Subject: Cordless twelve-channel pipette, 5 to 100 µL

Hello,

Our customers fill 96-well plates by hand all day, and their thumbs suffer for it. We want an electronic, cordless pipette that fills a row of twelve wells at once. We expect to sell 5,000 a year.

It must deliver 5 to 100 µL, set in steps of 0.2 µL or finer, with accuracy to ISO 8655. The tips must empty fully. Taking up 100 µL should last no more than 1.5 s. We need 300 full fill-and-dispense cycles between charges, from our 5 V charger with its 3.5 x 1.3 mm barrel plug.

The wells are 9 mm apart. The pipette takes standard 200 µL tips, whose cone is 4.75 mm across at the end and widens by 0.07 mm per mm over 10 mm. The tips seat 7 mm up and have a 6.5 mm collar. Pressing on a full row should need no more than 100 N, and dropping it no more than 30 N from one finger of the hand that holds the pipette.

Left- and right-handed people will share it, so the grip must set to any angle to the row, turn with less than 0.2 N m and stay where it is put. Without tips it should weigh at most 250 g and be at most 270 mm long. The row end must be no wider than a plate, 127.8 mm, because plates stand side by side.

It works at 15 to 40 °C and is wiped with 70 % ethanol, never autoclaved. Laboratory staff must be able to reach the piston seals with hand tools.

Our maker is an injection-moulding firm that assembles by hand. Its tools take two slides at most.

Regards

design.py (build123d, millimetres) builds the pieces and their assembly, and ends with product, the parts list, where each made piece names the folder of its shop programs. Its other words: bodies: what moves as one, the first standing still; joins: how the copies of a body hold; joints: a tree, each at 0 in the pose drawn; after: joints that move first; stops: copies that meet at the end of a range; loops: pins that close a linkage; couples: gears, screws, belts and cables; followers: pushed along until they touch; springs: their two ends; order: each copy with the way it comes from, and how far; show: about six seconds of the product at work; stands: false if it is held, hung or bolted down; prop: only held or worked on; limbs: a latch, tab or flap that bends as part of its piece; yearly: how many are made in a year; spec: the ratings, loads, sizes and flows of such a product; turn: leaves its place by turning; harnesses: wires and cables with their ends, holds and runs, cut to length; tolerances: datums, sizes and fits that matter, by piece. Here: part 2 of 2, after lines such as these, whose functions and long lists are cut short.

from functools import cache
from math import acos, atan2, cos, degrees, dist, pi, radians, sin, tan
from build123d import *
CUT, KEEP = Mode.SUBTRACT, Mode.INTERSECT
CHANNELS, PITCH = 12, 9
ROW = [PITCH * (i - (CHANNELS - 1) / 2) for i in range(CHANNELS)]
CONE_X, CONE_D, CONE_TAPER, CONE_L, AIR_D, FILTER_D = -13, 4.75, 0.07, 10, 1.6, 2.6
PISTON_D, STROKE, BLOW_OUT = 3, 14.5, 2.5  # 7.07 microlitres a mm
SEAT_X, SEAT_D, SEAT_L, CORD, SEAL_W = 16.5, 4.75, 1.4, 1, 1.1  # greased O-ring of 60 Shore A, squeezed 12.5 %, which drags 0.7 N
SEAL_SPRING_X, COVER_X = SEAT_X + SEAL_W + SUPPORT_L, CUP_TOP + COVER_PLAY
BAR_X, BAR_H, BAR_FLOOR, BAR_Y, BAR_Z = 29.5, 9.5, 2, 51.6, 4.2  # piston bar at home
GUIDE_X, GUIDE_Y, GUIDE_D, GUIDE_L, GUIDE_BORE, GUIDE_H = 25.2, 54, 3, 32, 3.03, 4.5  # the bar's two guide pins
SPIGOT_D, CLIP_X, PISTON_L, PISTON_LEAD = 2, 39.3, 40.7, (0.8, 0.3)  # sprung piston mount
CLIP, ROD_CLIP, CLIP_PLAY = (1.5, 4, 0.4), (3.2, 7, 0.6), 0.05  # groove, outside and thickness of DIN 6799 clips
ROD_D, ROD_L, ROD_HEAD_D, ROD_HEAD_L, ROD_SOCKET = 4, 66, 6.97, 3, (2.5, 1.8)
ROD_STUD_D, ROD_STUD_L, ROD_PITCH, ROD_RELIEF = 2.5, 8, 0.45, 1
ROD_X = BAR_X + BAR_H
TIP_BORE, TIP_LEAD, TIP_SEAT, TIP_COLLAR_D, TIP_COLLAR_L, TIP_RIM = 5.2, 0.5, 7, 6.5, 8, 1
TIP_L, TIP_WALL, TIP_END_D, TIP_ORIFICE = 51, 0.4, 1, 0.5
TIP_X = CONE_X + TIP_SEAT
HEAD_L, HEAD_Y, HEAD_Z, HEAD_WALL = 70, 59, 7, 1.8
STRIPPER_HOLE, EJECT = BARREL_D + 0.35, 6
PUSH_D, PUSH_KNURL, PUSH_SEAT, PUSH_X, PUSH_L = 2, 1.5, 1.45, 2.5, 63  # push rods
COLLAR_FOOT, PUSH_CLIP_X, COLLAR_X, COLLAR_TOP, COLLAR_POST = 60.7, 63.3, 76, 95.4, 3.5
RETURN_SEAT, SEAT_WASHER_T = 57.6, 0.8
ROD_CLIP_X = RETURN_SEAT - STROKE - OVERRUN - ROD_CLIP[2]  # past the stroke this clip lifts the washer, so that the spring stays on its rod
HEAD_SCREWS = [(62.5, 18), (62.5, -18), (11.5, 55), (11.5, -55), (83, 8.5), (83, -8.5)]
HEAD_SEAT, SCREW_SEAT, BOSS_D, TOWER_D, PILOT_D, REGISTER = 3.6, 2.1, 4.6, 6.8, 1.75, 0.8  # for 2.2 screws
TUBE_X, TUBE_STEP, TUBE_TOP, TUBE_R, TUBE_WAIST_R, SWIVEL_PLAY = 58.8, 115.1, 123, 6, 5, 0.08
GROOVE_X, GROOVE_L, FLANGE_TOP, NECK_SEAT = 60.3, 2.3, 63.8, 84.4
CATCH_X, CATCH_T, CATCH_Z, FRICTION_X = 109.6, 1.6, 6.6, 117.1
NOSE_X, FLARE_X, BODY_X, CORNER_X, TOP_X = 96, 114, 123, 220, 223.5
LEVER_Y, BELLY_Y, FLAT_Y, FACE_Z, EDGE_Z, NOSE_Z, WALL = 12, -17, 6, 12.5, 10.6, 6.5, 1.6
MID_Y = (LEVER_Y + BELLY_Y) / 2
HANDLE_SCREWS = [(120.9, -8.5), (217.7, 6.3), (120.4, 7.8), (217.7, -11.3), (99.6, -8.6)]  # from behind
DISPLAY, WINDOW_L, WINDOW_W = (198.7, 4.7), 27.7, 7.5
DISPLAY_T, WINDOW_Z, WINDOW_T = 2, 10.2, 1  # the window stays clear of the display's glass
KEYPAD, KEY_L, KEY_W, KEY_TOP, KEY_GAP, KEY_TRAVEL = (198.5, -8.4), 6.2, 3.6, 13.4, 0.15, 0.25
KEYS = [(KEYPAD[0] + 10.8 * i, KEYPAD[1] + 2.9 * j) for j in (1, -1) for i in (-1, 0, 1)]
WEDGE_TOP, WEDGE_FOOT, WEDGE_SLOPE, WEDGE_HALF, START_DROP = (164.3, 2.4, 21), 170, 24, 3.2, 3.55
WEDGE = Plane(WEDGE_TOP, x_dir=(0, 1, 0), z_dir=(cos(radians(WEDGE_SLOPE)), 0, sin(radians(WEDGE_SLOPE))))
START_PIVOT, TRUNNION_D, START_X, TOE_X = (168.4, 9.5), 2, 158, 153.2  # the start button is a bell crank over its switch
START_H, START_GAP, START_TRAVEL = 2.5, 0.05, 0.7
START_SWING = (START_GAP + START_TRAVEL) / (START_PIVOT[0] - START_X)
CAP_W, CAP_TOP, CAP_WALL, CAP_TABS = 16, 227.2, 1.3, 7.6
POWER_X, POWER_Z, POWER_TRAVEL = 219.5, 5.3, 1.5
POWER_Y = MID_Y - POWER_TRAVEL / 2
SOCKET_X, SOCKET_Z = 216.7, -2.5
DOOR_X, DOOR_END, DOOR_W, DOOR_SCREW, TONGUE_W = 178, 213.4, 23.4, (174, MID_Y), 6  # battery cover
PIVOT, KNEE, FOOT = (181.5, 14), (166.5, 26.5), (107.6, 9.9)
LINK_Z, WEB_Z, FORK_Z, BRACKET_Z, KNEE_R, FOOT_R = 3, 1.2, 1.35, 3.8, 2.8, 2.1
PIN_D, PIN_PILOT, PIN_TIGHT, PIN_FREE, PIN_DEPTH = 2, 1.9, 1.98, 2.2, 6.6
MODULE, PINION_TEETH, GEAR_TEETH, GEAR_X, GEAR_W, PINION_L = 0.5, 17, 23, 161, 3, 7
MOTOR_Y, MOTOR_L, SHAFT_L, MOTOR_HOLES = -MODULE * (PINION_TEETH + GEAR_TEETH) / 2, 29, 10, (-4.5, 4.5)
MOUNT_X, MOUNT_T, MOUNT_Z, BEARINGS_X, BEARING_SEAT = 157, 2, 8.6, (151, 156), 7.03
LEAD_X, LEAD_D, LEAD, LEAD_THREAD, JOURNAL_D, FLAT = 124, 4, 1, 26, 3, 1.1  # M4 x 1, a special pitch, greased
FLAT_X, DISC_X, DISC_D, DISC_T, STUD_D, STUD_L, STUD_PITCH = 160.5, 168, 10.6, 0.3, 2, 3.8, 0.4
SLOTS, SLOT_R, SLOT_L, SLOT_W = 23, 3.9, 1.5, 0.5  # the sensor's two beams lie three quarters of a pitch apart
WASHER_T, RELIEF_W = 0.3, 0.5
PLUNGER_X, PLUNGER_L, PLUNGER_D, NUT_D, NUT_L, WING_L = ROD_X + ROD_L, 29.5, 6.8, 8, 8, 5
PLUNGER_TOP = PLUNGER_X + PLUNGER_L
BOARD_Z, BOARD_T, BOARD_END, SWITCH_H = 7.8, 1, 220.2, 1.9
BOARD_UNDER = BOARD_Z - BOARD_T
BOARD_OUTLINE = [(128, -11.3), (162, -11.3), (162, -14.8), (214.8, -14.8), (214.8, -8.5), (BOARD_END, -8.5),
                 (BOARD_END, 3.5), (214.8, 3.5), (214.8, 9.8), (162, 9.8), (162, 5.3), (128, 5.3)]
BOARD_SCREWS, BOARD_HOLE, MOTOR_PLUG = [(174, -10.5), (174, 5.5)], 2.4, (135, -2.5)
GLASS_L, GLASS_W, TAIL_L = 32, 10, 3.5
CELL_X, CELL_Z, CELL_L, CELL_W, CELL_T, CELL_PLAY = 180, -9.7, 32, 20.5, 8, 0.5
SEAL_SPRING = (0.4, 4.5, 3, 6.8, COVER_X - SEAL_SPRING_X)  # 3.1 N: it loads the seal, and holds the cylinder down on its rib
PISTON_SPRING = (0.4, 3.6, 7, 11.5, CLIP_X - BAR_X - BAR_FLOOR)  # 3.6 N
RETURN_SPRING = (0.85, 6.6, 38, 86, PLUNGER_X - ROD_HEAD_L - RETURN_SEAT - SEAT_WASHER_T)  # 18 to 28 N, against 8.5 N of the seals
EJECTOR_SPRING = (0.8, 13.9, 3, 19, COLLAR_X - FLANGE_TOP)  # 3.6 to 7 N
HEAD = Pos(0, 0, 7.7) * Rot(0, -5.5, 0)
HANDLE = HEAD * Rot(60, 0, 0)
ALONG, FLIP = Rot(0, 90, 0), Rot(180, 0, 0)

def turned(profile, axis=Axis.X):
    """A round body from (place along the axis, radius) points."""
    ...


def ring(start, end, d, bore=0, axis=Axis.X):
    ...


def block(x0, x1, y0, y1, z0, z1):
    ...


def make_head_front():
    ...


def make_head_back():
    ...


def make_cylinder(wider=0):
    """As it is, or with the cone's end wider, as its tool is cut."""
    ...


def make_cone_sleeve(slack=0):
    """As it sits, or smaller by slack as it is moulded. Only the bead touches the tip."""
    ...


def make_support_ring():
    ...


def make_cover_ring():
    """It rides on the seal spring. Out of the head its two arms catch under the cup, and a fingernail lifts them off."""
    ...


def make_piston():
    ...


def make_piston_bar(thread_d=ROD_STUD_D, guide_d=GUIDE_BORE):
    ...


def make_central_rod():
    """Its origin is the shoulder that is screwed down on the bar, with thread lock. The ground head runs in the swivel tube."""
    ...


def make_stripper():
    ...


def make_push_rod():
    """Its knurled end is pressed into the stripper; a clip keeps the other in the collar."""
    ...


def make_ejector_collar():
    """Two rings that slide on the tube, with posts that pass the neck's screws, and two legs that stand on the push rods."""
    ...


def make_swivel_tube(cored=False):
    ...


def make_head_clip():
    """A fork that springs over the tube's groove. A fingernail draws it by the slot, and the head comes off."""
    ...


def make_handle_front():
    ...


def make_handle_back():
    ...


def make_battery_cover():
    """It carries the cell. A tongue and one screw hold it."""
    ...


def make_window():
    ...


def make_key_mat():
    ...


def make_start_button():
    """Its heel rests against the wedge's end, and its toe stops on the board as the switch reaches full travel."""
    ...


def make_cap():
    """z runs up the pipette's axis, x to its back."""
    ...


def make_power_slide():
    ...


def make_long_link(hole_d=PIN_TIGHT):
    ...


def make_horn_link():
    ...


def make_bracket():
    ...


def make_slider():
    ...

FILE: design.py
def horn_angle(travel):
    """The direction from pivot to knee when the slider has gone so far."""
    foot = (FOOT[0] - travel, FOOT[1])
    short, long, span = dist(PIVOT, KNEE), dist(KNEE, FOOT), dist(PIVOT, foot)
    return degrees(atan2(foot[1] - PIVOT[1], foot[0] - PIVOT[0]) - acos((short**2 + span**2 - long**2) / (2 * short * span)))


# ---- Drive

def make_motor_mount():
    with BuildPart() as p:
        add(block(0, MOUNT_T, -15.05, 10.05, -MOUNT_Z, MOUNT_Z))
        fillet(p.edges().filter_by(Axis.X), 0.6)
        add(block(0, MOUNT_T, -11.7, 5.7, BOARD_UNDER, FACE_Z), mode=CUT)  # the board lies in this notch
        start = BEARINGS_X[0] - MOUNT_X
        add(turned([(start, 0), (start, 4.7), (0, 4.8), (0, 0)]))
        add(ring(start, MOUNT_T, 5.8), mode=CUT)
        add([ring(start, start + 3, BEARING_SEAT), ring(BEARINGS_X[1] - MOUNT_X - 0.1, MOUNT_T, BEARING_SEAT)], mode=CUT)  # sliding seats for 683 bearings
        add(Pos(0, MOTOR_Y) * ring(0, MOUNT_T, 4.1), mode=CUT)  # the N30 motor's pilot and screws
        add([Pos(0, MOTOR_Y, z) * ring(0, MOUNT_T, 1.9) for z in MOTOR_HOLES], mode=CUT)
    return p.part


def flatted(start, end, d, flat):
    with BuildPart() as p:
        add(ring(start, end, d))
        add(block(start, end, flat, d, -d, d), mode=CUT)
    return p.part


def spur(teeth):
    """Involute teeth of 20 degrees, each thinned 0.06 for backlash."""
    r = MODULE * teeth / 2
    base, root, tip = r * cos(radians(20)), r - 1.25 * MODULE, r + MODULE

    def flank(radius, tooth, side):
        roll = acos(min(base / radius, 1))
        half = (pi * MODULE / 2 - 0.06) / (2 * r) + tan(radians(20)) - radians(20) - tan(roll) + roll
        angle = 2 * pi * tooth / teeth + side * half
        return radius * cos(angle), radius * sin(angle)

    with BuildPart() as p:
        with BuildSketch(Plane.YZ):
            with BuildLine():
                for k in range(teeth):
                    for side in (-1, 1):
                        ThreePointArc(*[flank(radius, k, side) for radius in (base, r + 0.1, tip)])
                    Line(flank(tip, k, -1), flank(tip, k, 1))
                    Polyline(flank(base, k, 1), flank(root, k, 1), flank(root, k + 1, -1), flank(base, k + 1, -1))
            make_face()
        extrude(amount=GEAR_W, dir=(1, 0, 0))
    return p.part


def pinion_bore():
    """It has a lead-in, and ends where the motor's shaft does."""
    return flatted(0, MOUNT_X + SHAFT_L - GEAR_X, JOURNAL_D - 0.1, 0.96) + turned([(0, 0), (0, JOURNAL_D / 2 + 0.25), (1, 0.9), (1, 0)])


def make_pinion():
    with BuildPart() as p:
        add(spur(PINION_TEETH))
        add(turned([(0, 0), (0, 3.05), (PINION_L, 2.9), (PINION_L, 0)]))
        add(pinion_bore(), mode=CUT)
    return p.part


def make_gear():
    start, end = MOUNT_X + MOUNT_T - GEAR_X, DISC_X - GEAR_X - 0.4
    with BuildPart() as p:
        add(spur(GEAR_TEETH))
        add(turned([(start, 0), (start, 2.15), (0, 3), (GEAR_W, 2.5), (end, 2.4), (end, 0)]))
        add(flatted(start, end, JOURNAL_D + 0.04, FLAT + 0.02), mode=CUT)
        add(ring(start, 0, JOURNAL_D + 0.04), mode=CUT)
    return p.part


def make_lead_screw():
    """Its origin is the shoulder that bears on the lower bearing."""
    start, seat = LEAD_X - BEARINGS_X[0], DISC_X - BEARINGS_X[0]
    a, b, c, end = LEAD_D / 2, JOURNAL_D / 2, STUD_D / 2, seat + STUD_L
    with BuildPart() as p:
        add(turned([(start, 0), (start, a - 0.6), (start + 0.6, a), (0, a), (0, b), (seat - 0.2, b), (seat, b - 0.2), (seat, c),
                    (end - 0.3, c), (end, c - 0.3), (end, 0)]))
        pilot = seat + WASHER_T + DISC_T  # centres the disc; the thread's relief lies beyond it
        add(ring(pilot, pilot + RELIEF_W, LEAD_D, STUD_D - 0.5), mode=CUT)
        add(block(FLAT_X - BEARINGS_X[0], end, FLAT, a, -a, a), mode=CUT)
    return p.part


def plunger_bore(nut_d):
    step = PLUNGER_L - NUT_L
    return turned([(0, 0), (0, 2.35), (step, 2.15), (step, nut_d / 2), (PLUNGER_L, nut_d / 2), (PLUNGER_L, 0)])


def make_plunger(nut_d=LEAD_D):
    with BuildPart() as p:
        add(ring(0, PLUNGER_L, PLUNGER_D))
        chamfer(p.edges().sort_by(Axis.X)[0], 0.25)
        add(ring(PLUNGER_L - WING_L, PLUNGER_L, NUT_D))
        add(block(PLUNGER_L - WING_L, PLUNGER_L, 0, 9, -1, 1))
        add(plunger_bore(nut_d), mode=CUT)
    return p.part


def make_encoder_disc():
    with BuildPart() as p:
        with BuildSketch():
            Circle(DISC_D / 2)
            Circle(STUD_D / 2 + 0.05, mode=CUT)
            with PolarLocations(SLOT_R, SLOTS):
                SlotOverall(SLOT_L, SLOT_W, mode=CUT)
        extrude(amount=DISC_T)
    return p.part


def make_board():
    """The side with the chips is up; it lies face down in the handle."""
    with BuildPart() as p:
        with BuildSketch() as s:
            Polygon(*[(x, -y) for x, y in reversed(BOARD_OUTLINE)], align=None)
            fillet(s.vertices(), 1)
            with Locations([(x, -y) for x, y in BOARD_SCREWS]):
                Circle(BOARD_HOLE / 2, mode=CUT)
        extrude(amount=BOARD_T)
    return p.part


def make_spring(sizes):
    wire, outer, _, _, fitted = sizes
    return ring(0, fitted, outer, outer - 2 * wire, Axis.Z)


# ---- Bought parts

def make_o_ring(bore):
    with BuildPart() as p:
        Torus((bore + CORD) / 2, CORD / 2)
    return p.part


def make_screw(d, length, head_d, head_h, point, tip_d):
    with BuildPart() as p:
        add(turned([(-length, 0), (-length, tip_d / 2), (point - length, d / 2), (0, d / 2), (0, head_d / 2), (head_h / 2, head_d / 2),
                    (head_h, head_d / 3), (head_h, 0)], Axis.Z))
        with Locations((0, 0, head_h)):
            Box(d, 0.5, head_h, mode=CUT)
            Box(0.5, d, head_h, mode=CUT)
    return p.part


def make_nut(d, flats, height):
    with BuildPart() as p:
        with BuildSketch():
            RegularPolygon(flats / 2, 6, major_radius=False)
            Circle(d / 2, mode=CUT)
        extrude(amount=height)
    return p.part


def make_dowel(d, length):
    with BuildPart() as p:
        Cylinder(d / 2, length, align=(Align.CENTER, Align.CENTER, Align.MIN))
        chamfer(p.edges().filter_by(GeomType.CIRCLE), d / 10)
    return p.part


def make_clip(groove, outside, thickness):
    with BuildPart() as p:
        add(ring(0, thickness, outside, groove, Axis.Z))
        add(block(0, outside, -0.425 * groove, 0.425 * groove, 0, thickness), mode=CUT)
    return p.part


def make_motor():
    with BuildPart() as p:
        add(ring(-MOTOR_L, -9, 12))
        add(block(-MOTOR_L, 0, -5, 5, -6, 6), mode=KEEP)
        add(block(-9, 0, -5, 5, -6, 6))
        add(ring(0, 0.7, 4))
        add(ring(-4, 1, JOURNAL_D + 0.06), mode=CUT)
        add([Pos(0, 0, z) * ring(-2.6, 0, 1.6) for z in MOTOR_HOLES], mode=CUT)
    return p.part


def make_motor_shaft():
    with BuildPart() as p:
        add(ring(-4, 2, JOURNAL_D))
        add(flatted(2, SHAFT_L, JOURNAL_D, 1))
    return p.part


def make_unit(outside, hollow):
    """The housing of a switch or sensor, with the room for what moves in it."""
    with BuildPart() as p:
        add(block(*outside))
        add(block(*hollow), mode=CUT)
    return p.part


def make_socket():
    shoulder = CAP_TOP - CAP_WALL - SOCKET_X
    with BuildPart() as p:  # takes a 3.5 x 1.3 barrel plug
        add(block(0, shoulder, -3, 3, -2.5, 2.5))
        add(ring(shoulder, shoulder + CAP_WALL, 4.9))
        add(ring(2.5, 12, 3.7, 1.3), mode=CUT)
        add(ring(shoulder, 12, 3.7), mode=CUT)
    return p.part


def make_display():
    with BuildPart() as p:
        add(block(-GLASS_L / 2, GLASS_L / 2, -GLASS_W / 2, GLASS_W / 2, 0, DISPLAY_T))
        add(block(-GLASS_L / 2 - TAIL_L, 0, -3, 3, 0, 0.2))  # its flexible tail is soldered beside the glass
    return p.part


def make_cell():
    with BuildPart() as p:
        add(block(0, CELL_L, -CELL_W / 2, CELL_W / 2, 0, CELL_T))
        chamfer(p.edges().filter_by(Axis.X), 1.5)
    return p.part


def make_tip():
    """Its origin is the rim that the stripper pushes on. The collar is a thin wall with a lead-in, and six ribs that stand on the rack."""
    collar = TIP_COLLAR_D / 2
    lead, rim, throat = ((TIP_BORE - CONE_TAPER * depth) / 2 for depth in (TIP_LEAD, TIP_RIM, CONE_L))
    with BuildPart() as p:
        add(turned([(0, 0), (0, collar), (-TIP_RIM, collar), (-TIP_RIM, rim + TIP_WALL), (-CONE_L, throat + TIP_WALL), (-TIP_L, TIP_END_D / 2), (-TIP_L, 0)]))
        add([Rot(a, 0, 0) * block(-TIP_COLLAR_L, 0, 0, collar - 0.05, -TIP_WALL / 2, TIP_WALL / 2) for a in range(0, 360, 60)])
        add(turned([(0, 0), (0, lead + 0.1), (-TIP_LEAD, lead), (-CONE_L, throat), (-TIP_L, TIP_ORIFICE / 2), (-TIP_L, 0)]), mode=CUT)
    return p.part


if __name__ == "__main__":
    cylinder, sleeve, seal, support, cover = make_cylinder(), make_cone_sleeve(), make_o_ring(PISTON_D), make_support_ring(), make_cover_ring()
    seal_spring, piston, clip, push_rod = make_spring(SEAL_SPRING), make_piston(), make_clip(*CLIP), make_push_rod()
    piston_spring, washer, pin = make_spring(PISTON_SPRING), ring(0, WASHER_T, 5, 2.2, Axis.Z), make_dowel(PIN_D, 2 * LINK_Z)
    inner, outer = ring(0, 3, 4.3, 3, Axis.Z), ring(0, 3, 7, 4.5, Axis.Z)
    screw, guide = make_screw(2.2, 8, 4.2, 1.83, 1.76, 0.4), make_dowel(GUIDE_D, GUIDE_L)
    motor_screw, tip = make_screw(1.6, 4, 3.2, 1.3, 0.2, 1.2), make_tip()
    key_switch = make_unit((-2.1, 2.1, -1.4, 1.4, 0, 1.4), (-0.85, 0.85, -0.85, 0.85, 0.7 - KEY_TRAVEL, 2))
    key_stem = block(-0.8, 0.8, -0.8, 0.8, 0.7, SWITCH_H)
    start_switch = make_unit((-2.35, 2.35, -1.75, 1.75, 0, 1.6), (-1.05, 1.05, -1.05, 1.05, 1.1 - START_TRAVEL, 2))
    power_switch = make_unit((-2.7, -0.1, -3.35, 3.35, -1.4, 0), (-1.6, 0, -0.65 - POWER_TRAVEL / 2, 0.65 + POWER_TRAVEL / 2, -1.2, -0.3))
    light_barrier = make_unit((-2.75, 2.75, -2, 2, -4, 0), (-1.5, 1.5, -2, 2, -4, -1.1))
    assembly = Compound(children=[
        HANDLE * make_handle_back(),  # Handle back-1
        HANDLE * make_handle_front(),  # Handle front-1
        *[HANDLE * Pos(*at, -SCREW_SEAT) * FLIP * screw for at in HANDLE_SCREWS],  # Handle screw
        *[HANDLE * Pos(*at, BOARD_Z) * screw for at in BOARD_SCREWS],  # Board screw
        HANDLE * Pos(0, 0, BOARD_Z) * FLIP * make_board(),  # Board-1
        HANDLE * Pos(*DISPLAY, BOARD_Z) * make_display(),  # Display-1
        HANDLE * Pos(*DISPLAY, WINDOW_Z) * make_window(),  # Window-1
        HANDLE * Pos(*KEYPAD, BOARD_Z) * make_key_mat(),  # Key mat-1
        *[HANDLE * Pos(*at, BOARD_Z) * key_switch for at in KEYS],  # Key switch
        *[HANDLE * Pos(*at, BOARD_Z) * key_stem for at in KEYS],  # Key switch stem
        HANDLE * make_start_button(),  # Start button-1
        HANDLE * Pos(START_X, WEDGE_TOP[1], BOARD_Z) * start_switch,  # Start switch-1
        HANDLE * Pos(START_X, WEDGE_TOP[1], BOARD_Z) * block(-1, 1, -1, 1, 1.1, START_H),  # Start switch stem-1
        HANDLE * Pos(POWER_X, MID_Y, BOARD_UNDER) * power_switch,  # Power switch-1
        HANDLE * Pos(POWER_X, POWER_Y, BOARD_UNDER) * block(-1.55, 1.3, -0.65, 0.65, -1.15, -0.35),  # Power switch knob-1
        HANDLE * Pos(POWER_X, POWER_Y, POWER_Z) * make_power_slide(),  # Power slide-1
        HANDLE * Pos(TOP_X - WALL - 0.2, MID_Y) * ALONG * make_cap(),  # Cap-1
        HANDLE * Pos(SOCKET_X, MID_Y, SOCKET_Z) * make_socket(),  # Charging socket-1
        HANDLE * Pos(CELL_X, MID_Y, CELL_Z) * make_cell(),  # Battery-1
        HANDLE * make_battery_cover(),  # Battery cover-1
        HANDLE * Pos(*DOOR_SCREW, CELL_Z - 1) * FLIP * screw,  # Cover screw-1
        HANDLE * Pos(DISC_X + DISC_T / 2, 0, BOARD_UNDER) * light_barrier,  # Encoder sensor-1
        HANDLE * Pos(MOUNT_X, 0) * make_motor_mount(),  # Motor mount-1
        HANDLE * Pos(MOUNT_X, MOTOR_Y) * make_motor(),  # Motor-1
        HANDLE * Pos(MOUNT_X, MOTOR_Y) * make_motor_shaft(),  # Motor shaft-1
        *[HANDLE * Pos(MOUNT_X + MOUNT_T, MOTOR_Y, z) * ALONG * motor_screw for z in MOTOR_HOLES],  # Motor screw, thread lock
        *[HANDLE * Pos(x, 0) * ALONG * outer for x in BEARINGS_X],  # Bearing outer ring
        *[HANDLE * Pos(x, 0) * ALONG * inner for x in BEARINGS_X],  # Bearing inner ring
        HANDLE * Pos(GEAR_X, MOTOR_Y) * make_pinion(),  # Pinion-1
        HANDLE * Pos(GEAR_X, 0) * make_gear(),  # Gear-1
        HANDLE * Pos(BEARINGS_X[0], 0) * make_lead_screw(),  # Lead screw-1
        *[HANDLE * Pos(DISC_X + x, 0) * ALONG * washer for x in (0, WASHER_T + DISC_T)],  # Disc washer
        HANDLE * Pos(DISC_X + WASHER_T, 0) * ALONG * make_encoder_disc(),  # Encoder disc-1
        HANDLE * Pos(DISC_X + DISC_T + 2 * WASHER_T, 0) * ALONG * (make_nut(STUD_D, 4, 1.6) + ring(1.6, 2.2, 3.5, STUD_D, Axis.Z)),  # Disc nut-1
        HANDLE * Pos(PLUNGER_X, 0) * make_plunger(),  # Plunger-1
        HANDLE * make_bracket(),  # Bracket-1
        HANDLE * make_horn_link(),  # Horn link-1
        HANDLE * make_long_link(),  # Long link-1
        HANDLE * make_slider(),  # Slider-1
        HANDLE * Pos(*PIVOT, PIN_DEPTH - 0.3 - BRACKET_Z - 2 * LINK_Z) * pin,  # Link pin-1
        HANDLE * Pos(*FOOT, -LINK_Z) * pin,  # Link pin-2
        HANDLE * Pos(*KNEE, -LINK_Z) * pin,  # Knee pin-1
        HANDLE * Pos(CATCH_X, 0) * make_head_clip(),  # Head clip-1
        HANDLE * Pos(FRICTION_X, 0) * ALONG * make_o_ring(2 * TUBE_WAIST_R),  # Friction ring-1
        HEAD * make_swivel_tube(),  # Swivel tube-1
        HEAD * make_head_back(),  # Head back-1
        HEAD * make_head_front(),  # Head front-1
        *[HEAD * Pos(*at, -HEAD_SEAT) * FLIP * screw for at in HEAD_SCREWS],  # Head screw
        *[HEAD * Pos(0, y) * cylinder for y in ROW],  # Cylinder
        *[HEAD * Pos(0, y) * sleeve for y in ROW],  # Cone sleeve
        *[HEAD * Pos(SEAT_X + CORD / 2, y) * ALONG * seal for y in ROW],  # Piston seal
        *[HEAD * Pos(SEAT_X + SEAL_W, y) * support for y in ROW],  # Support ring
        *[HEAD * Pos(SEAL_SPRING_X, y) * ALONG * seal_spring for y in ROW],  # Seal spring
        *[HEAD * Pos(COVER_X, y) * cover for y in ROW],  # Cover ring
        *[HEAD * Pos(0, y) * ALONG * piston for y in ROW],  # Piston
        *[HEAD * Pos(BAR_X + BAR_FLOOR, y) * ALONG * piston_spring for y in ROW],  # Piston spring
        *[HEAD * Pos(CLIP_X, y) * ALONG * clip for y in ROW],  # Piston clip

        HEAD * Pos(BAR_X, 0) * ALONG * make_piston_bar(),  # Piston bar-1
        *[HEAD * Pos(GUIDE_X, y) * ALONG * guide for y in (-GUIDE_Y, GUIDE_Y)],  # Guide pin
        HEAD * Pos(ROD_X, 0) * ALONG * make_central_rod(),  # Central rod-1
        HEAD * Pos(ROD_CLIP_X, 0) * ALONG * make_clip(*ROD_CLIP),  # Rod clip-1
        HEAD * Pos(RETURN_SEAT, 0) * ALONG * ring(0, SEAT_WASHER_T, 9, 4.3, Axis.Z),  # Seat washer-1
        HEAD * Pos(RETURN_SEAT + SEAT_WASHER_T, 0) * ALONG * make_spring(RETURN_SPRING),  # Return spring-1
        HEAD * make_stripper(),  # Stripper-1
        *[HEAD * Pos(PUSH_X, y) * ALONG * push_rod for y in (-PITCH, PITCH)],  # Push rod
        *[HEAD * Pos(PUSH_CLIP_X, y) * ALONG * Rot(0, 0, 90 if y < 0 else -90) * clip for y in (-PITCH, PITCH)],  # Push rod clip
        HEAD * make_ejector_collar(),  # Ejector collar-1
        HEAD * Pos(FLANGE_TOP, 0) * ALONG * make_spring(EJECTOR_SPRING),  # Ejector spring-1
        *[HEAD * Pos(TIP_X, y) * tip for y in ROW],  # Tip
    ])


def point(frame, x, y=0, z=0):
    return [round(v, 4) for v in (frame * Pos(x, y, z)).position]


def way(frame, x, y=0, z=0):
    return [round(v, 6) for v in (frame * Pos(x, y, z)).position - frame.position]


def each(name, count=CHANNELS):
    return [f"{name}-{i + 1}" for i in range(count)]


def made(name, material, finish, **more):
    return {name: {"folder": name.lower().replace(" ", "_"), "material": material, "finish": finish, **more}}


def thread(male, d, pitch, start, end):
    return {"male": male, "d": d, "pitch": pitch, "from": start, "to": end}


def joint(name, kind, on, at, axis, span=None, **more):
    return {"name": name, "type": kind, "on": on, "moves": name, "at": at, "axis": axis, **({"range": span} if span else {}), **more}


def put(names, source, travel):
    return {"put": [names] if isinstance(names, str) else names, "from": source, "travel": travel}


UP, DOWN, SIDE, BELLY = way(HEAD, 1), way(HEAD, -1), way(HANDLE, 0, 1), way(HANDLE, 0, -1)
FRONT, BACK, HEAD_FRONT, HEAD_BACK = way(HANDLE, 0, 0, 1), way(HANDLE, 0, 0, -1), way(HEAD, 0, 0, 1), way(HEAD, 0, 0, -1)
PRESS = way(HANDLE, *-WEDGE.z_dir)
SQUEEZE = round(horn_angle(EJECT) - horn_angle(0), 2)
TURN = 360 / LEAD * GEAR_TEETH / PINION_TEETH  # degrees of the motor for 1 mm of the pistons
START_PUSH = round(degrees(START_SWING), 2)
KEY_ARM = 4.5
KEY_TILT = round(degrees((KEY_GAP + KEY_TRAVEL) / (KEY_ARM + 0.8)), 2)
WHITE, BLUE, BLACK, NATURAL, STEEL = "#e9e9e6 plastic", "#6f9fc6 plastic", "#141516 plastic", "#f1efe6 plastic", "stainless steel"
MOTOR = "DC gear motor N30 3.7 V 2.4 W 30:1, 600 rpm free, 24 N mm rated, with suppression capacitor"  # blow-out takes 16 N mm
KEY_SWITCH, POWER_SWITCH = "tact switch 4.2 x 2.8, 2 N", "slide switch SPDT 6.7 x 2.6, 0.3 A"
START_SWITCH = "tact switch 4.7 x 3.5, 2.4 N, 0.7 travel with overtravel"
TAPERS, BEADS = ([list(pair) for pair in zip(each("Tip"), each(name))] for name in ("Cylinder", "Cone sleeve"))  # what grips each tip

product = {
    "name": "Electronic 12-channel pipette 5-100 uL",
    "yearly": 5000,
    "stands": False,
    "pieces": {
        **made("Handle front", "PC-ABS", WHITE), **made("Handle back", "PC-ABS", WHITE), **made("Bracket", "PC-ABS", WHITE),
        **made("Head front", "PC-ABS", WHITE), **made("Head back", "PC-ABS", WHITE),
        **made("Battery cover", "PC-ABS", WHITE), **made("Head clip", "acetal (POM)", WHITE, flexible=True),
        **made("Window", "PC", "clear"), **made("Cap", "PC", "#24455f plastic"), **made("Key mat", "silicone", "black rubber"),
        **made("Start button", "acetal (POM)", BLUE), **made("Power slide", "acetal (POM)", "#a5283a plastic"),
        **made("Horn link", "acetal (POM)", BLUE), **made("Long link", "acetal (POM)", BLUE), **made("Slider", "acetal (POM)", NATURAL),
        **made("Ejector collar", "acetal (POM)", NATURAL), **made("Stripper", "acetal (POM)", BLACK),
        **made("Push rod", "stainless steel 304", STEEL), **made("Swivel tube", "PBT-GF30", BLACK), **made("Motor mount", "PBT-GF30", BLACK),
        **made("Pinion", "PA6", NATURAL), **made("Gear", "acetal (POM)", NATURAL), **made("Encoder disc", "stainless steel 304", STEEL),
        **made("Lead screw", "stainless steel 303", STEEL, threads=[
            thread(True, LEAD_D, LEAD, [LEAD_X - BEARINGS_X[0], 0, 0], [LEAD_X + LEAD_THREAD - BEARINGS_X[0], 0, 0]),
            thread(True, STUD_D, STUD_PITCH, [DISC_X + WASHER_T + DISC_T + RELIEF_W - BEARINGS_X[0], 0, 0], [DISC_X + STUD_L - BEARINGS_X[0], 0, 0])]),
        **made("Plunger", "acetal (POM)", NATURAL, threads=[thread(False, LEAD_D, LEAD, [PLUNGER_L - NUT_L, 0, 0], [PLUNGER_L, 0, 0])]),
        **made("Central rod", "stainless steel 304", STEEL, threads=[thread(True, ROD_STUD_D, ROD_PITCH, [0, 0, -ROD_STUD_L], [0, 0, -ROD_PITCH])]),
        **made("Piston bar", "PBT-GF30", BLACK, threads=[thread(False, ROD_STUD_D, ROD_PITCH, [0, 0, 0], [0, 0, BAR_H - ROD_RELIEF])]),
        **made("Cylinder", "PVDF", BLACK), **made("Cone sleeve", "silicone", "#3c4043 rubber"), **made("Piston", "stainless steel 316", STEEL),
        **made("Support ring", "acetal (POM)", NATURAL), **made("Cover ring", "acetal (POM)", NATURAL),
        **made("Seal spring", "stainless steel 304", STEEL), **made("Return spring", "stainless steel 304", STEEL),
        **made("Ejector spring", "stainless steel 304", STEEL), **made("Piston spring", "stainless steel 304", STEEL),
        **made("Board", "FR4", "green plastic"),
        **{name: {"bought": "TAPPING 2.2x8"} for name in ("Handle screw", "Board screw", "Head screw", "Cover screw")},
        "Motor screw, thread lock": {"bought": "ISO7045 M1.6x4"}, "Disc nut": {"bought": "ISO10511 M2"},
        "Link pin": {"bought": "ISO2338 2x6", "finish": STEEL}, "Knee pin": {"bought": "ISO2338 2x6", "finish": "copper"},
        "Guide pin": {"bought": "ISO2338 3x32", "finish": STEEL},
        "Piston clip": {"bought": "DIN6799 1.5"}, "Push rod clip": {"bought": "DIN6799 1.5"}, "Rod clip": {"bought": "DIN6799 3.2"},
        "Disc washer": {"bought": "ISO7089 M2"}, "Seat washer": {"bought": "ISO7089 M4"},
        "Piston seal": {"bought": "ORING 3x1", "material": "rubber FKM 60 Shore A"}, "Friction ring": {"bought": "ORING 10x1", "material": "rubber EPDM"},
        "Bearing outer ring": {"bought": "BEARING 683"}, "Bearing inner ring": {"bought": "BEARING 683"},
        "Motor": {"bought": MOTOR, "finish": "zinc steel", "grams": 9,
                  "threads": [thread(False, 1.6, 0.35, [0, 0, z], [-2.6, 0, z]) for z in MOTOR_HOLES]},
        "Motor shaft": {"bought": MOTOR, "finish": STEEL, "grams": 0.7},
        "Battery": {"bought": "lithium polymer cell 802030 3.7 V 400 mAh with protection and thermistor", "finish": "aluminium", "grams": 9},
        "Display": {"bought": "LCD module 32 x 10, 8 characters, I2C, 2.7 to 5.5 V", "finish": "#1c2420 plastic", "material": "glass", "grams": 1.6},
        "Charging socket": {"bought": "DC socket 3.5 x 1.3, 5 V 1 A, solder lugs", "finish": BLACK, "grams": 0.8},
        "Encoder sensor": {"bought": "slotted optical sensor, two channels, 3 mm gap", "finish": BLACK, "grams": 0.1},
        "Key switch": {"bought": KEY_SWITCH, "finish": STEEL, "grams": 0.05},
        "Key switch stem": {"bought": KEY_SWITCH, "finish": BLACK, "grams": 0.01},
        "Start switch": {"bought": START_SWITCH, "finish": STEEL, "grams": 0.05},
        "Start switch stem": {"bought": START_SWITCH, "finish": BLACK, "grams": 0.01},
        "Power switch": {"bought": POWER_SWITCH, "finish": STEEL, "grams": 0.1},
        "Power switch knob": {"bought": POWER_SWITCH, "finish": BLACK, "grams": 0.01},
        "Tip": {"bought": "pipette tip 200 uL", "finish": "clear", "material": "PP medical", "grams": 0.2, "prop": True},
    },
    "bodies": {
        "handle": ["Handle back-1"],
        "head": ["Head back-1", "Head front-1", *each("Head screw", len(HEAD_SCREWS)), *each("Cylinder"), *each("Cone sleeve"), *each("Piston seal"),
                 *each("Support ring"), *each("Seal spring"), *each("Cover ring"), *each("Guide pin", 2), "Swivel tube-1", "Seat washer-1",
                 "Ejector spring-1", "Return spring-1"],
        "pistons": ["Piston bar-1", "Central rod-1", "Rod clip-1", *each("Piston"), *each("Piston spring"), *each("Piston clip")],
        "stripper": ["Stripper-1", "Ejector collar-1", *each("Push rod", 2), *each("Push rod clip", 2)],
        "motor": ["Motor shaft-1", "Pinion-1"],
        "screw": ["Lead screw-1", "Gear-1", "Encoder disc-1", "Disc nut-1", *each("Disc washer", 2), *each("Bearing inner ring", 2)],
        "plunger": ["Plunger-1"],
        "horn": ["Horn link-1"], "link": ["Long link-1", "Knee pin-1", "Link pin-2"], "slider": ["Slider-1"],
        "start": ["Start button-1"], "start stem": ["Start switch stem-1"],
        "power": ["Power slide-1", "Power switch knob-1"],  # the fork has 0.2 of play on the knob
        **{f"key stem {i + 1}": [stem] for i, stem in enumerate(each("Key switch stem", 6))},
        **{f"tip {i + 1}": [name] for i, name in enumerate(each("Tip"))},
    },
    "joins": [
        *[[a, b, "snap"] for a, b in zip(each("Cover ring"), each("Cylinder"))],
        *[[rod, "Stripper-1", "press"] for rod in each("Push rod", 2)],
        *[[a, "Lead screw-1", "press"] for a in each("Bearing inner ring", 2)],
        ["Pinion-1", "Motor shaft-1", "press"], ["Link pin-1", "Bracket-1", "press"],
        ["Link pin-2", "Long link-1", "press"], ["Knee pin-1", "Long link-1", "press"],
        ["Battery-1", "Battery cover-1", "glue"], ["Window-1", "Handle front-1", "glue"], ["Display-1", "Board-1", "glue"],  # double-sided tape
        *[[a, "Board-1", "solder"] for a in ("Display-1", "Encoder sensor-1", "Start switch-1", "Power switch-1", *each("Key switch", 6))],
    ],
    "joints": [
        joint("head", "hinge", "handle", point(HEAD, FRICTION_X), UP, holds_by=["Friction ring-1", "Swivel tube-1"]),
        joint("motor", "hinge", "handle", point(HANDLE, MOUNT_X, MOTOR_Y), UP, [-BLOW_OUT * TURN, STROKE * TURN]),
        joint("screw", "hinge", "handle", point(HANDLE, MOUNT_X), UP),
        joint("plunger", "slide", "handle", point(HANDLE, PLUNGER_TOP), UP, [-BLOW_OUT, STROKE]),
        joint("pistons", "slide", "head", point(HEAD, BAR_X), UP, [-BLOW_OUT, STROKE]),
        joint("horn", "hinge", "handle", point(HANDLE, *PIVOT), FRONT, [0, SQUEEZE]),
        joint("link", "hinge", "horn", point(HANDLE, *KNEE), FRONT),
        joint("slider", "slide", "handle", point(HANDLE, *FOOT), DOWN, [0, EJECT]),
        joint("stripper", "slide", "head", point(HEAD, COLLAR_X), DOWN, [0, EJECT]),
        joint("start", "hinge", "handle", point(HANDLE, START_PIVOT[0], WEDGE_TOP[1], START_PIVOT[1]), BELLY, [0, START_PUSH]),
        joint("start stem", "slide", "handle", point(HANDLE, START_X, WEDGE_TOP[1], BOARD_Z + START_H), BACK, [0, START_TRAVEL]),
        joint("power", "slide", "handle", point(HANDLE, POWER_X, POWER_Y, POWER_Z), SIDE, [0, POWER_TRAVEL],
              holds_by=["Power switch knob-1", "Power switch-1"]),
        *[joint(f"key stem {i + 1}", "slide", "handle", point(HANDLE, *at, BOARD_Z + 1), BACK, [0, KEY_TRAVEL]) for i, at in enumerate(KEYS)],
        *[joint(f"tip {i + 1}", "slide", "head", point(HEAD, TIP_X, y), DOWN, [0, TIP_SEAT], loose=True, holds_by=TAPERS[i]) for i, y in enumerate(ROW)],
    ],
    "limbs": [{"name": f"key {i + 1}", "of": "Key mat-1", "at": point(HANDLE, x - KEY_ARM, y, FACE_Z - WALL - 0.25), "axis": SIDE, "range": [0, KEY_TILT],
               "box": [[x - KEYPAD[0] - KEY_ARM, y - KEYPAD[1] - 2.1, SWITCH_H - 0.1], [x - KEYPAD[0] + 3.6, y - KEYPAD[1] + 2.1, KEY_TOP]]}
              for i, (x, y) in enumerate(KEYS)],
    "loops": [{"between": ["link", "slider"], "at": point(HANDLE, *FOOT), "axis": FRONT}],
    "couples": [
        {"follows": "screw", "drive": "motor", "ratio": -PINION_TEETH / GEAR_TEETH, "between": ["Gear-1", "Pinion-1"]},
        {"follows": "plunger", "drive": "screw", "ratio": -LEAD / 360, "between": ["Plunger-1", "Lead screw-1"]},
    ],
    "followers": [
        {"joint": "pistons", "between": ["Central rod-1", "Plunger-1"], "toward": 1},
        {"joint": "stripper", "between": ["Ejector collar-1", "Slider-1"], "toward": -1},
        {"joint": "start stem", "between": ["Start switch stem-1", "Start button-1"], "toward": -1},
        *[{"joint": f"key stem {i + 1}", "between": [stem, "Key mat-1"], "toward": -1} for i, stem in enumerate(each("Key switch stem", 6))],
        *[{"joint": f"tip {i + 1}", "between": [name, "Stripper-1"], "toward": -1} for i, name in enumerate(each("Tip"))],
    ],
    "stops": [
        {"joint": "horn", "at": 0, "between": ["Slider-1", "Handle back-1"]},
        {"joint": "horn", "at": SQUEEZE, "between": ["Slider-1", "Handle back-1"]},
        {"joint": "plunger", "at": -BLOW_OUT, "between": ["Plunger-1", "Handle back-1"]},
        {"joint": "plunger", "at": STROKE, "between": ["Plunger-1", "Handle back-1"]},
        {"joint": "start", "at": 0, "between": ["Start button-1", "Handle front-1"]},
        {"joint": "start", "at": START_PUSH, "between": ["Start button-1", "Board-1"]},
    ],
    "springs": [
        {"copy": "Return spring-1", "from": ["head", point(HEAD, RETURN_SEAT + SEAT_WASHER_T)], "to": ["pistons", point(HEAD, PLUNGER_X - ROD_HEAD_L)]},
        {"copy": "Ejector spring-1", "from": ["head", point(HEAD, FLANGE_TOP)], "to": ["stripper", point(HEAD, COLLAR_X)]},
    ],
    "order": [
        {"group": "rod", "steps": [
            {"put": ["Central rod-1"]}, put("Return spring-1", DOWN, 75), put("Seat washer-1", DOWN, 30), put("Rod clip-1", HEAD_FRONT, 8)]},
        {"group": "swivel", "steps": [{"put": ["Swivel tube-1"]}, put("Ejector spring-1", UP, 62), put("Ejector collar-1", UP, 65)]},
        {"group": "stripper", "steps": [{"put": ["Stripper-1"]}, put(each("Push rod", 2), UP, 10)]},
        {"group": "spindle", "steps": [{"put": ["Lead screw-1"]}, put(["Bearing outer ring-1", "Bearing inner ring-1"], UP, 23)]},
        {"group": "drive", "steps": [  # each bearing is pressed on by its inner ring
            {"put": ["Motor mount-1"]}, put("@spindle", DOWN, 24), put(["Bearing outer ring-2", "Bearing inner ring-2"], UP, 18),
            put(["Motor-1", "Motor shaft-1"], DOWN, 36), put(each("Motor screw, thread lock", 2), UP, 16), put("Pinion-1", UP, 14), put("Gear-1", UP, 15),
            *[put(name, UP, 6) for name in ("Disc washer-1", "Encoder disc-1", "Disc washer-2", "Disc nut-1")], put("Plunger-1", DOWN, 12)]},
        {"group": "toggle", "steps": [
            {"put": ["Bracket-1"]}, put("Horn link-1", SIDE, 10), put("Link pin-1", BACK, 10), put("Long link-1", SIDE, 25),
            put("Knee pin-1", BACK, 10), put("Slider-1", BELLY, 10), put("Link pin-2", BACK, 12)]},
        {"group": "cap", "steps": [{"put": ["Cap-1"]}, put("Power slide-1", DOWN, 10), put("Charging socket-1", DOWN, 10)]},
        {"group": "board", "steps": [
            {"put": ["Board-1"]}, *[put(list(pair), FRONT, 5) for pair in zip(each("Key switch", 6), each("Key switch stem", 6))],
            put(["Start switch-1", "Start switch stem-1"], FRONT, 5), put(["Power switch-1", "Power switch knob-1"], BACK, 6),
            put("Encoder sensor-1", BACK, 6), put("Display-1", FRONT, 5)]},
        {"group": "front", "steps": [
            {"put": ["Handle front-1"]}, put("Window-1", BACK, 16), put("Key mat-1", BACK, 16),
            {"put": ["Start button-1"], "path": [way(HANDLE, 0, 0, -0.75), [5 * v for v in PRESS], way(HANDLE, 0, 0, -24)]}]},
        {"group": "cell", "steps": [{"put": ["Battery cover-1"]}, put("Battery-1", FRONT, 5)]},
        {"put": each("Cylinder")}, put(each("Cone sleeve"), DOWN, 9), put(each("Piston seal"), UP, 12), put(each("Support ring"), UP, 12),
        put(each("Seal spring"), UP, 10), put(each("Cover ring"), UP, 12), put(each("Piston"), UP, 30),
        put("Piston bar-1", UP, 13), put(each("Piston spring"), UP, 11), put(each("Piston clip"), HEAD_FRONT, 8),
        put("@rod", UP, 12), put("@swivel", UP, 50), put("@stripper", DOWN, 82),
        put("Push rod clip-1", way(HEAD, 0, -1), 8), put("Push rod clip-2", way(HEAD, 0, 1), 8), put(each("Guide pin", 2), UP, 12),
        # The head is closed with its pistons drawn right up, where the return spring bears only on its own rod
        put("Head back-1", HEAD_BACK, 15), put("Head front-1", HEAD_FRONT, 15), put(each("Head screw", len(HEAD_SCREWS)), HEAD_BACK, 18),
        {"group": "handle", "steps": [
            {"put": ["Handle back-1"]}, put("@drive", FRONT, 25), put("Friction ring-1", FRONT, 15), put("@toggle", FRONT, 20), put("@cap", FRONT, 22),
            put("@board", FRONT, 12), put(each("Board screw", 2), FRONT, 14), put("@front", FRONT, 16),
            put(each("Handle screw", len(HANDLE_SCREWS)), BACK, 22),
            {"put": ["@cell"], "turn": {"at": point(HANDLE, DOOR_END + 0.15, 0, 0.3 - FACE_Z), "axis": BELLY, "angle": 20},
             "path": [way(HANDLE, -2, 0, -0.7), way(HANDLE, 0, 0, -14)]},
            put("Cover screw-1", BACK, 12)]},
        put("@handle", UP, 32), put("Head clip-1", BELLY, 18), put(each("Tip"), DOWN, TIP_SEAT + 2),
    ],
    # The motor is plugged in on the board's open face; socket and cell through the battery hatch
    "harnesses": [
        {"name": "Motor leads", "after": "Motor-1",
         "ends": {"board": {"board": "Board-1", "ref": "J3", "after": "Board screw-2"},
                  "motor": {"on": "Motor-1", "by": "solder", "at": point(HANDLE, MOUNT_X - MOTOR_L, MOTOR_Y, -2.5), "out": DOWN, "row": SIDE, "pitch": 5}},
         "runs": [["board", 23, point(HANDLE, 126, -5, 8.5), point(HANDLE, 125, -10, 3), "motor"]],
         "wires": [["M1", "board.1", "motor.1", "AWG30 red", 0.65], ["M2", "board.2", "motor.2", "AWG30 blue", 0.65]]},
        {"name": "Cell leads", "after": "Handle screw-5",
         "ends": {"board": {"board": "Board-1", "ref": "J1"},
                  "cell": {"on": "Battery-1", "by": "lead", "at": point(HANDLE, CELL_X + CELL_L - 2, -8, CELL_Z + CELL_T), "out": FRONT, "row": SIDE, "pitch": 1}},
         "runs": [["board", 50, point(HANDLE, 184, -9, 2), point(HANDLE, 195, -5, 0.5), "cell"]],
         "wires": [["CELL", "board.1", "cell.1", "AWG30 red", 0.7], ["NTC", "board.2", "cell.2", "AWG30 white", 0.01],
                   ["GND", "board.3", "cell.3", "AWG30 black", 0.7]]},
        {"name": "Socket leads", "after": "Charging socket-1",
         "ends": {"board": {"board": "Board-1", "ref": "J2", "after": "Board screw-2"},
                  "socket": {"on": "Charging socket-1", "by": "solder", "at": point(HANDLE, SOCKET_X, MID_Y, SOCKET_Z + 1), "out": DOWN, "row": SIDE,
                             "pitch": 3}},
         "runs": [["board", 36, "socket"]],
         "wires": [["INLET", "board.1", "socket.1", "AWG30 orange", 0.85], ["GND", "board.2", "socket.2", "AWG30 black", 0.85]]},
    ],
    "tolerances": {
        "Cylinder": {"features": [{"at": [SEAT_X + CORD / 2, SEAT_D / 2, 0], "size": [-0.04, 0.04]}]},  # the seal's seat
        "Motor mount": {"features": [{"at": [x - MOUNT_X + 1.5, 0, 0], "size": [-0.04, 0.045]} for x in BEARINGS_X]},
        "Lead screw": {"features": [{"at": [4, -JOURNAL_D / 2, 0], "size": [-0.002, 0.004]}]},  # j6 in the bearings
    },
    "spec": {
        "size": [240, 118, None], "grams": 200, "volts": 3.7, "watts": 2.6,
        "mates": [["Cylinder-1", "tip cone 200"], ["Cylinder-1", "pitch 9"]],
        "wetted": ["Cylinder-1", "Cone sleeve-1"], "meets": ["water", "ethanol"], "range_c": [15, 40],  # by splashes only
        "work": [{"drive": "motor", "by": "motor", "out": "pistons", "travel": STROKE + BLOW_OUT, "newtons": 8.5, "rated": 24},  # beside the return spring
                 {"drive": "horn", "by": "hand", "out": "stripper", "travel": EJECT, "newtons": 30}],
        # One channel of twelve; its chamber is closed, and the air goes in and out by the cone
        "flows": [{"of": "air", "bar": 0.1, "in": point(HEAD, CONE_X + 0.5, ROW[0]), "out": point(HEAD, -1.5, ROW[0]), "bore": 1.5}],
        "loads": [{"on": "Cylinder-1", "newtons": 7, "way": UP, "at": point(HEAD, CONE_X, ROW[0])}, {"joint": "horn", "newtons": 30}],
        "acts": [
            {"act": "switch on", "joint": "power", "from": 0, "to": POWER_TRAVEL, "grip": "Power slide-1", "hold": "Handle back-1",
             "at": point(HANDLE, CAP_TOP + 1, POWER_Y, POWER_Z), "by": ["detent of the bought switch"],
             "curve": [[0, 0], [0.5, 2], [1, 0.3], [POWER_TRAVEL, 2]], "source": "usual values"},
            {"act": "turn the head", "joint": "head", "from": 0, "to": 60, "grip": "Head front-1", "hold": "Handle back-1",
             "at": point(HEAD, 45, 45, HEAD_Z),
             "by": [["Friction ring-1", "Swivel tube-1"], "Return spring-1", "Ejector spring-1", ["Head clip-1", "Swivel tube-1"],
                    ["Plunger-1", "Central rod-1"], ["Slider-1", "Ejector collar-1"]],
             "curve": [[0, 0], [2, 110], [5, 90], [60, 90]], "source": "worked"},
            {"act": "key press", "joint": "key 2", "from": 0, "to": KEY_TILT, "grip": "Key mat-1", "hold": "Handle back-1",
             "at": point(HANDLE, *KEYS[1], KEY_TOP), "by": ["dome of the bought switch"],
             "curve": [[0, 0], [0.4 * KEY_TILT, 0.6], [0.75 * KEY_TILT, 3.1], [0.9 * KEY_TILT, 2.5], [KEY_TILT, 3.5]], "source": "worked"},
            # One channel of twelve; in use a rack holds the tips and the pipette is pressed into them
            {"act": "tip on", "joint": "tip 1", "from": TIP_SEAT, "to": 0, "grip": "Tip-1", "hold": "Handle back-1",
             "at": point(HEAD, TIP_X - TIP_COLLAR_L, ROW[0], TIP_COLLAR_D / 2), "by": [TAPERS[0], BEADS[0]],
             "curve": [[TIP_SEAT, 0], [1.7, 0], [0.6, 0.8], [0, 7]], "source": "worked"},
            {"act": "press start to fill or dispense", "joint": "start", "from": 0, "to": START_PUSH, "grip": "Start button-1",
             "hold": "Handle back-1", "at": point(HANDLE, *WEDGE.from_local_coords((0, -START_DROP, 3.8))), "by": ["dome of the bought switch"],
             "curve": [[0, 0], [0.3, 0.1], [2.4, 3], [3.1, 1.9], [START_PUSH, 3.5]], "source": "worked"},
            {"act": "tip eject", "joint": "horn", "from": 0, "to": SQUEEZE, "grip": "Horn link-1", "hold": "Handle back-1",
             "at": point(HANDLE, 170.5, 26.6), "by": ["Ejector spring-1", *TAPERS, *BEADS],
             "curve": [[share * SQUEEZE, force] for share, force in ((0, 4), (0.1, 4.3), (0.15, 14), (0.35, 16), (0.45, 22), (0.55, 7), (1, 2.7))],
             "source": "worked"},
            {"act": "plug in the charger", "mate": "barrel plug 3.5 x 1.3", "from": 0, "to": 8, "grip": "Handle front-1",
             "at": point(HANDLE, 135, MID_Y, FACE_Z), "by": ["contacts of the bought socket"], "curve": [[0, 0], [4, 8], [8, 6]], "source": "usual values"},
        ],
    },
    "show": [
        {"move": {"key 2": KEY_TILT}, "seconds": 0.2}, {"move": {"key 2": 0, "start": START_PUSH}, "seconds": 0.2},
        {"move": {"start": 0, "motor": 14.15 * TURN}, "seconds": 2}, {"move": {"motor": -BLOW_OUT * TURN}, "seconds": 2.7},
        {"move": {"motor": 0}, "seconds": 0.4}, {"move": {"horn": SQUEEZE}, "seconds": 0.6}, {"move": {"horn": 0}, "seconds": 0.4},
    ],
}
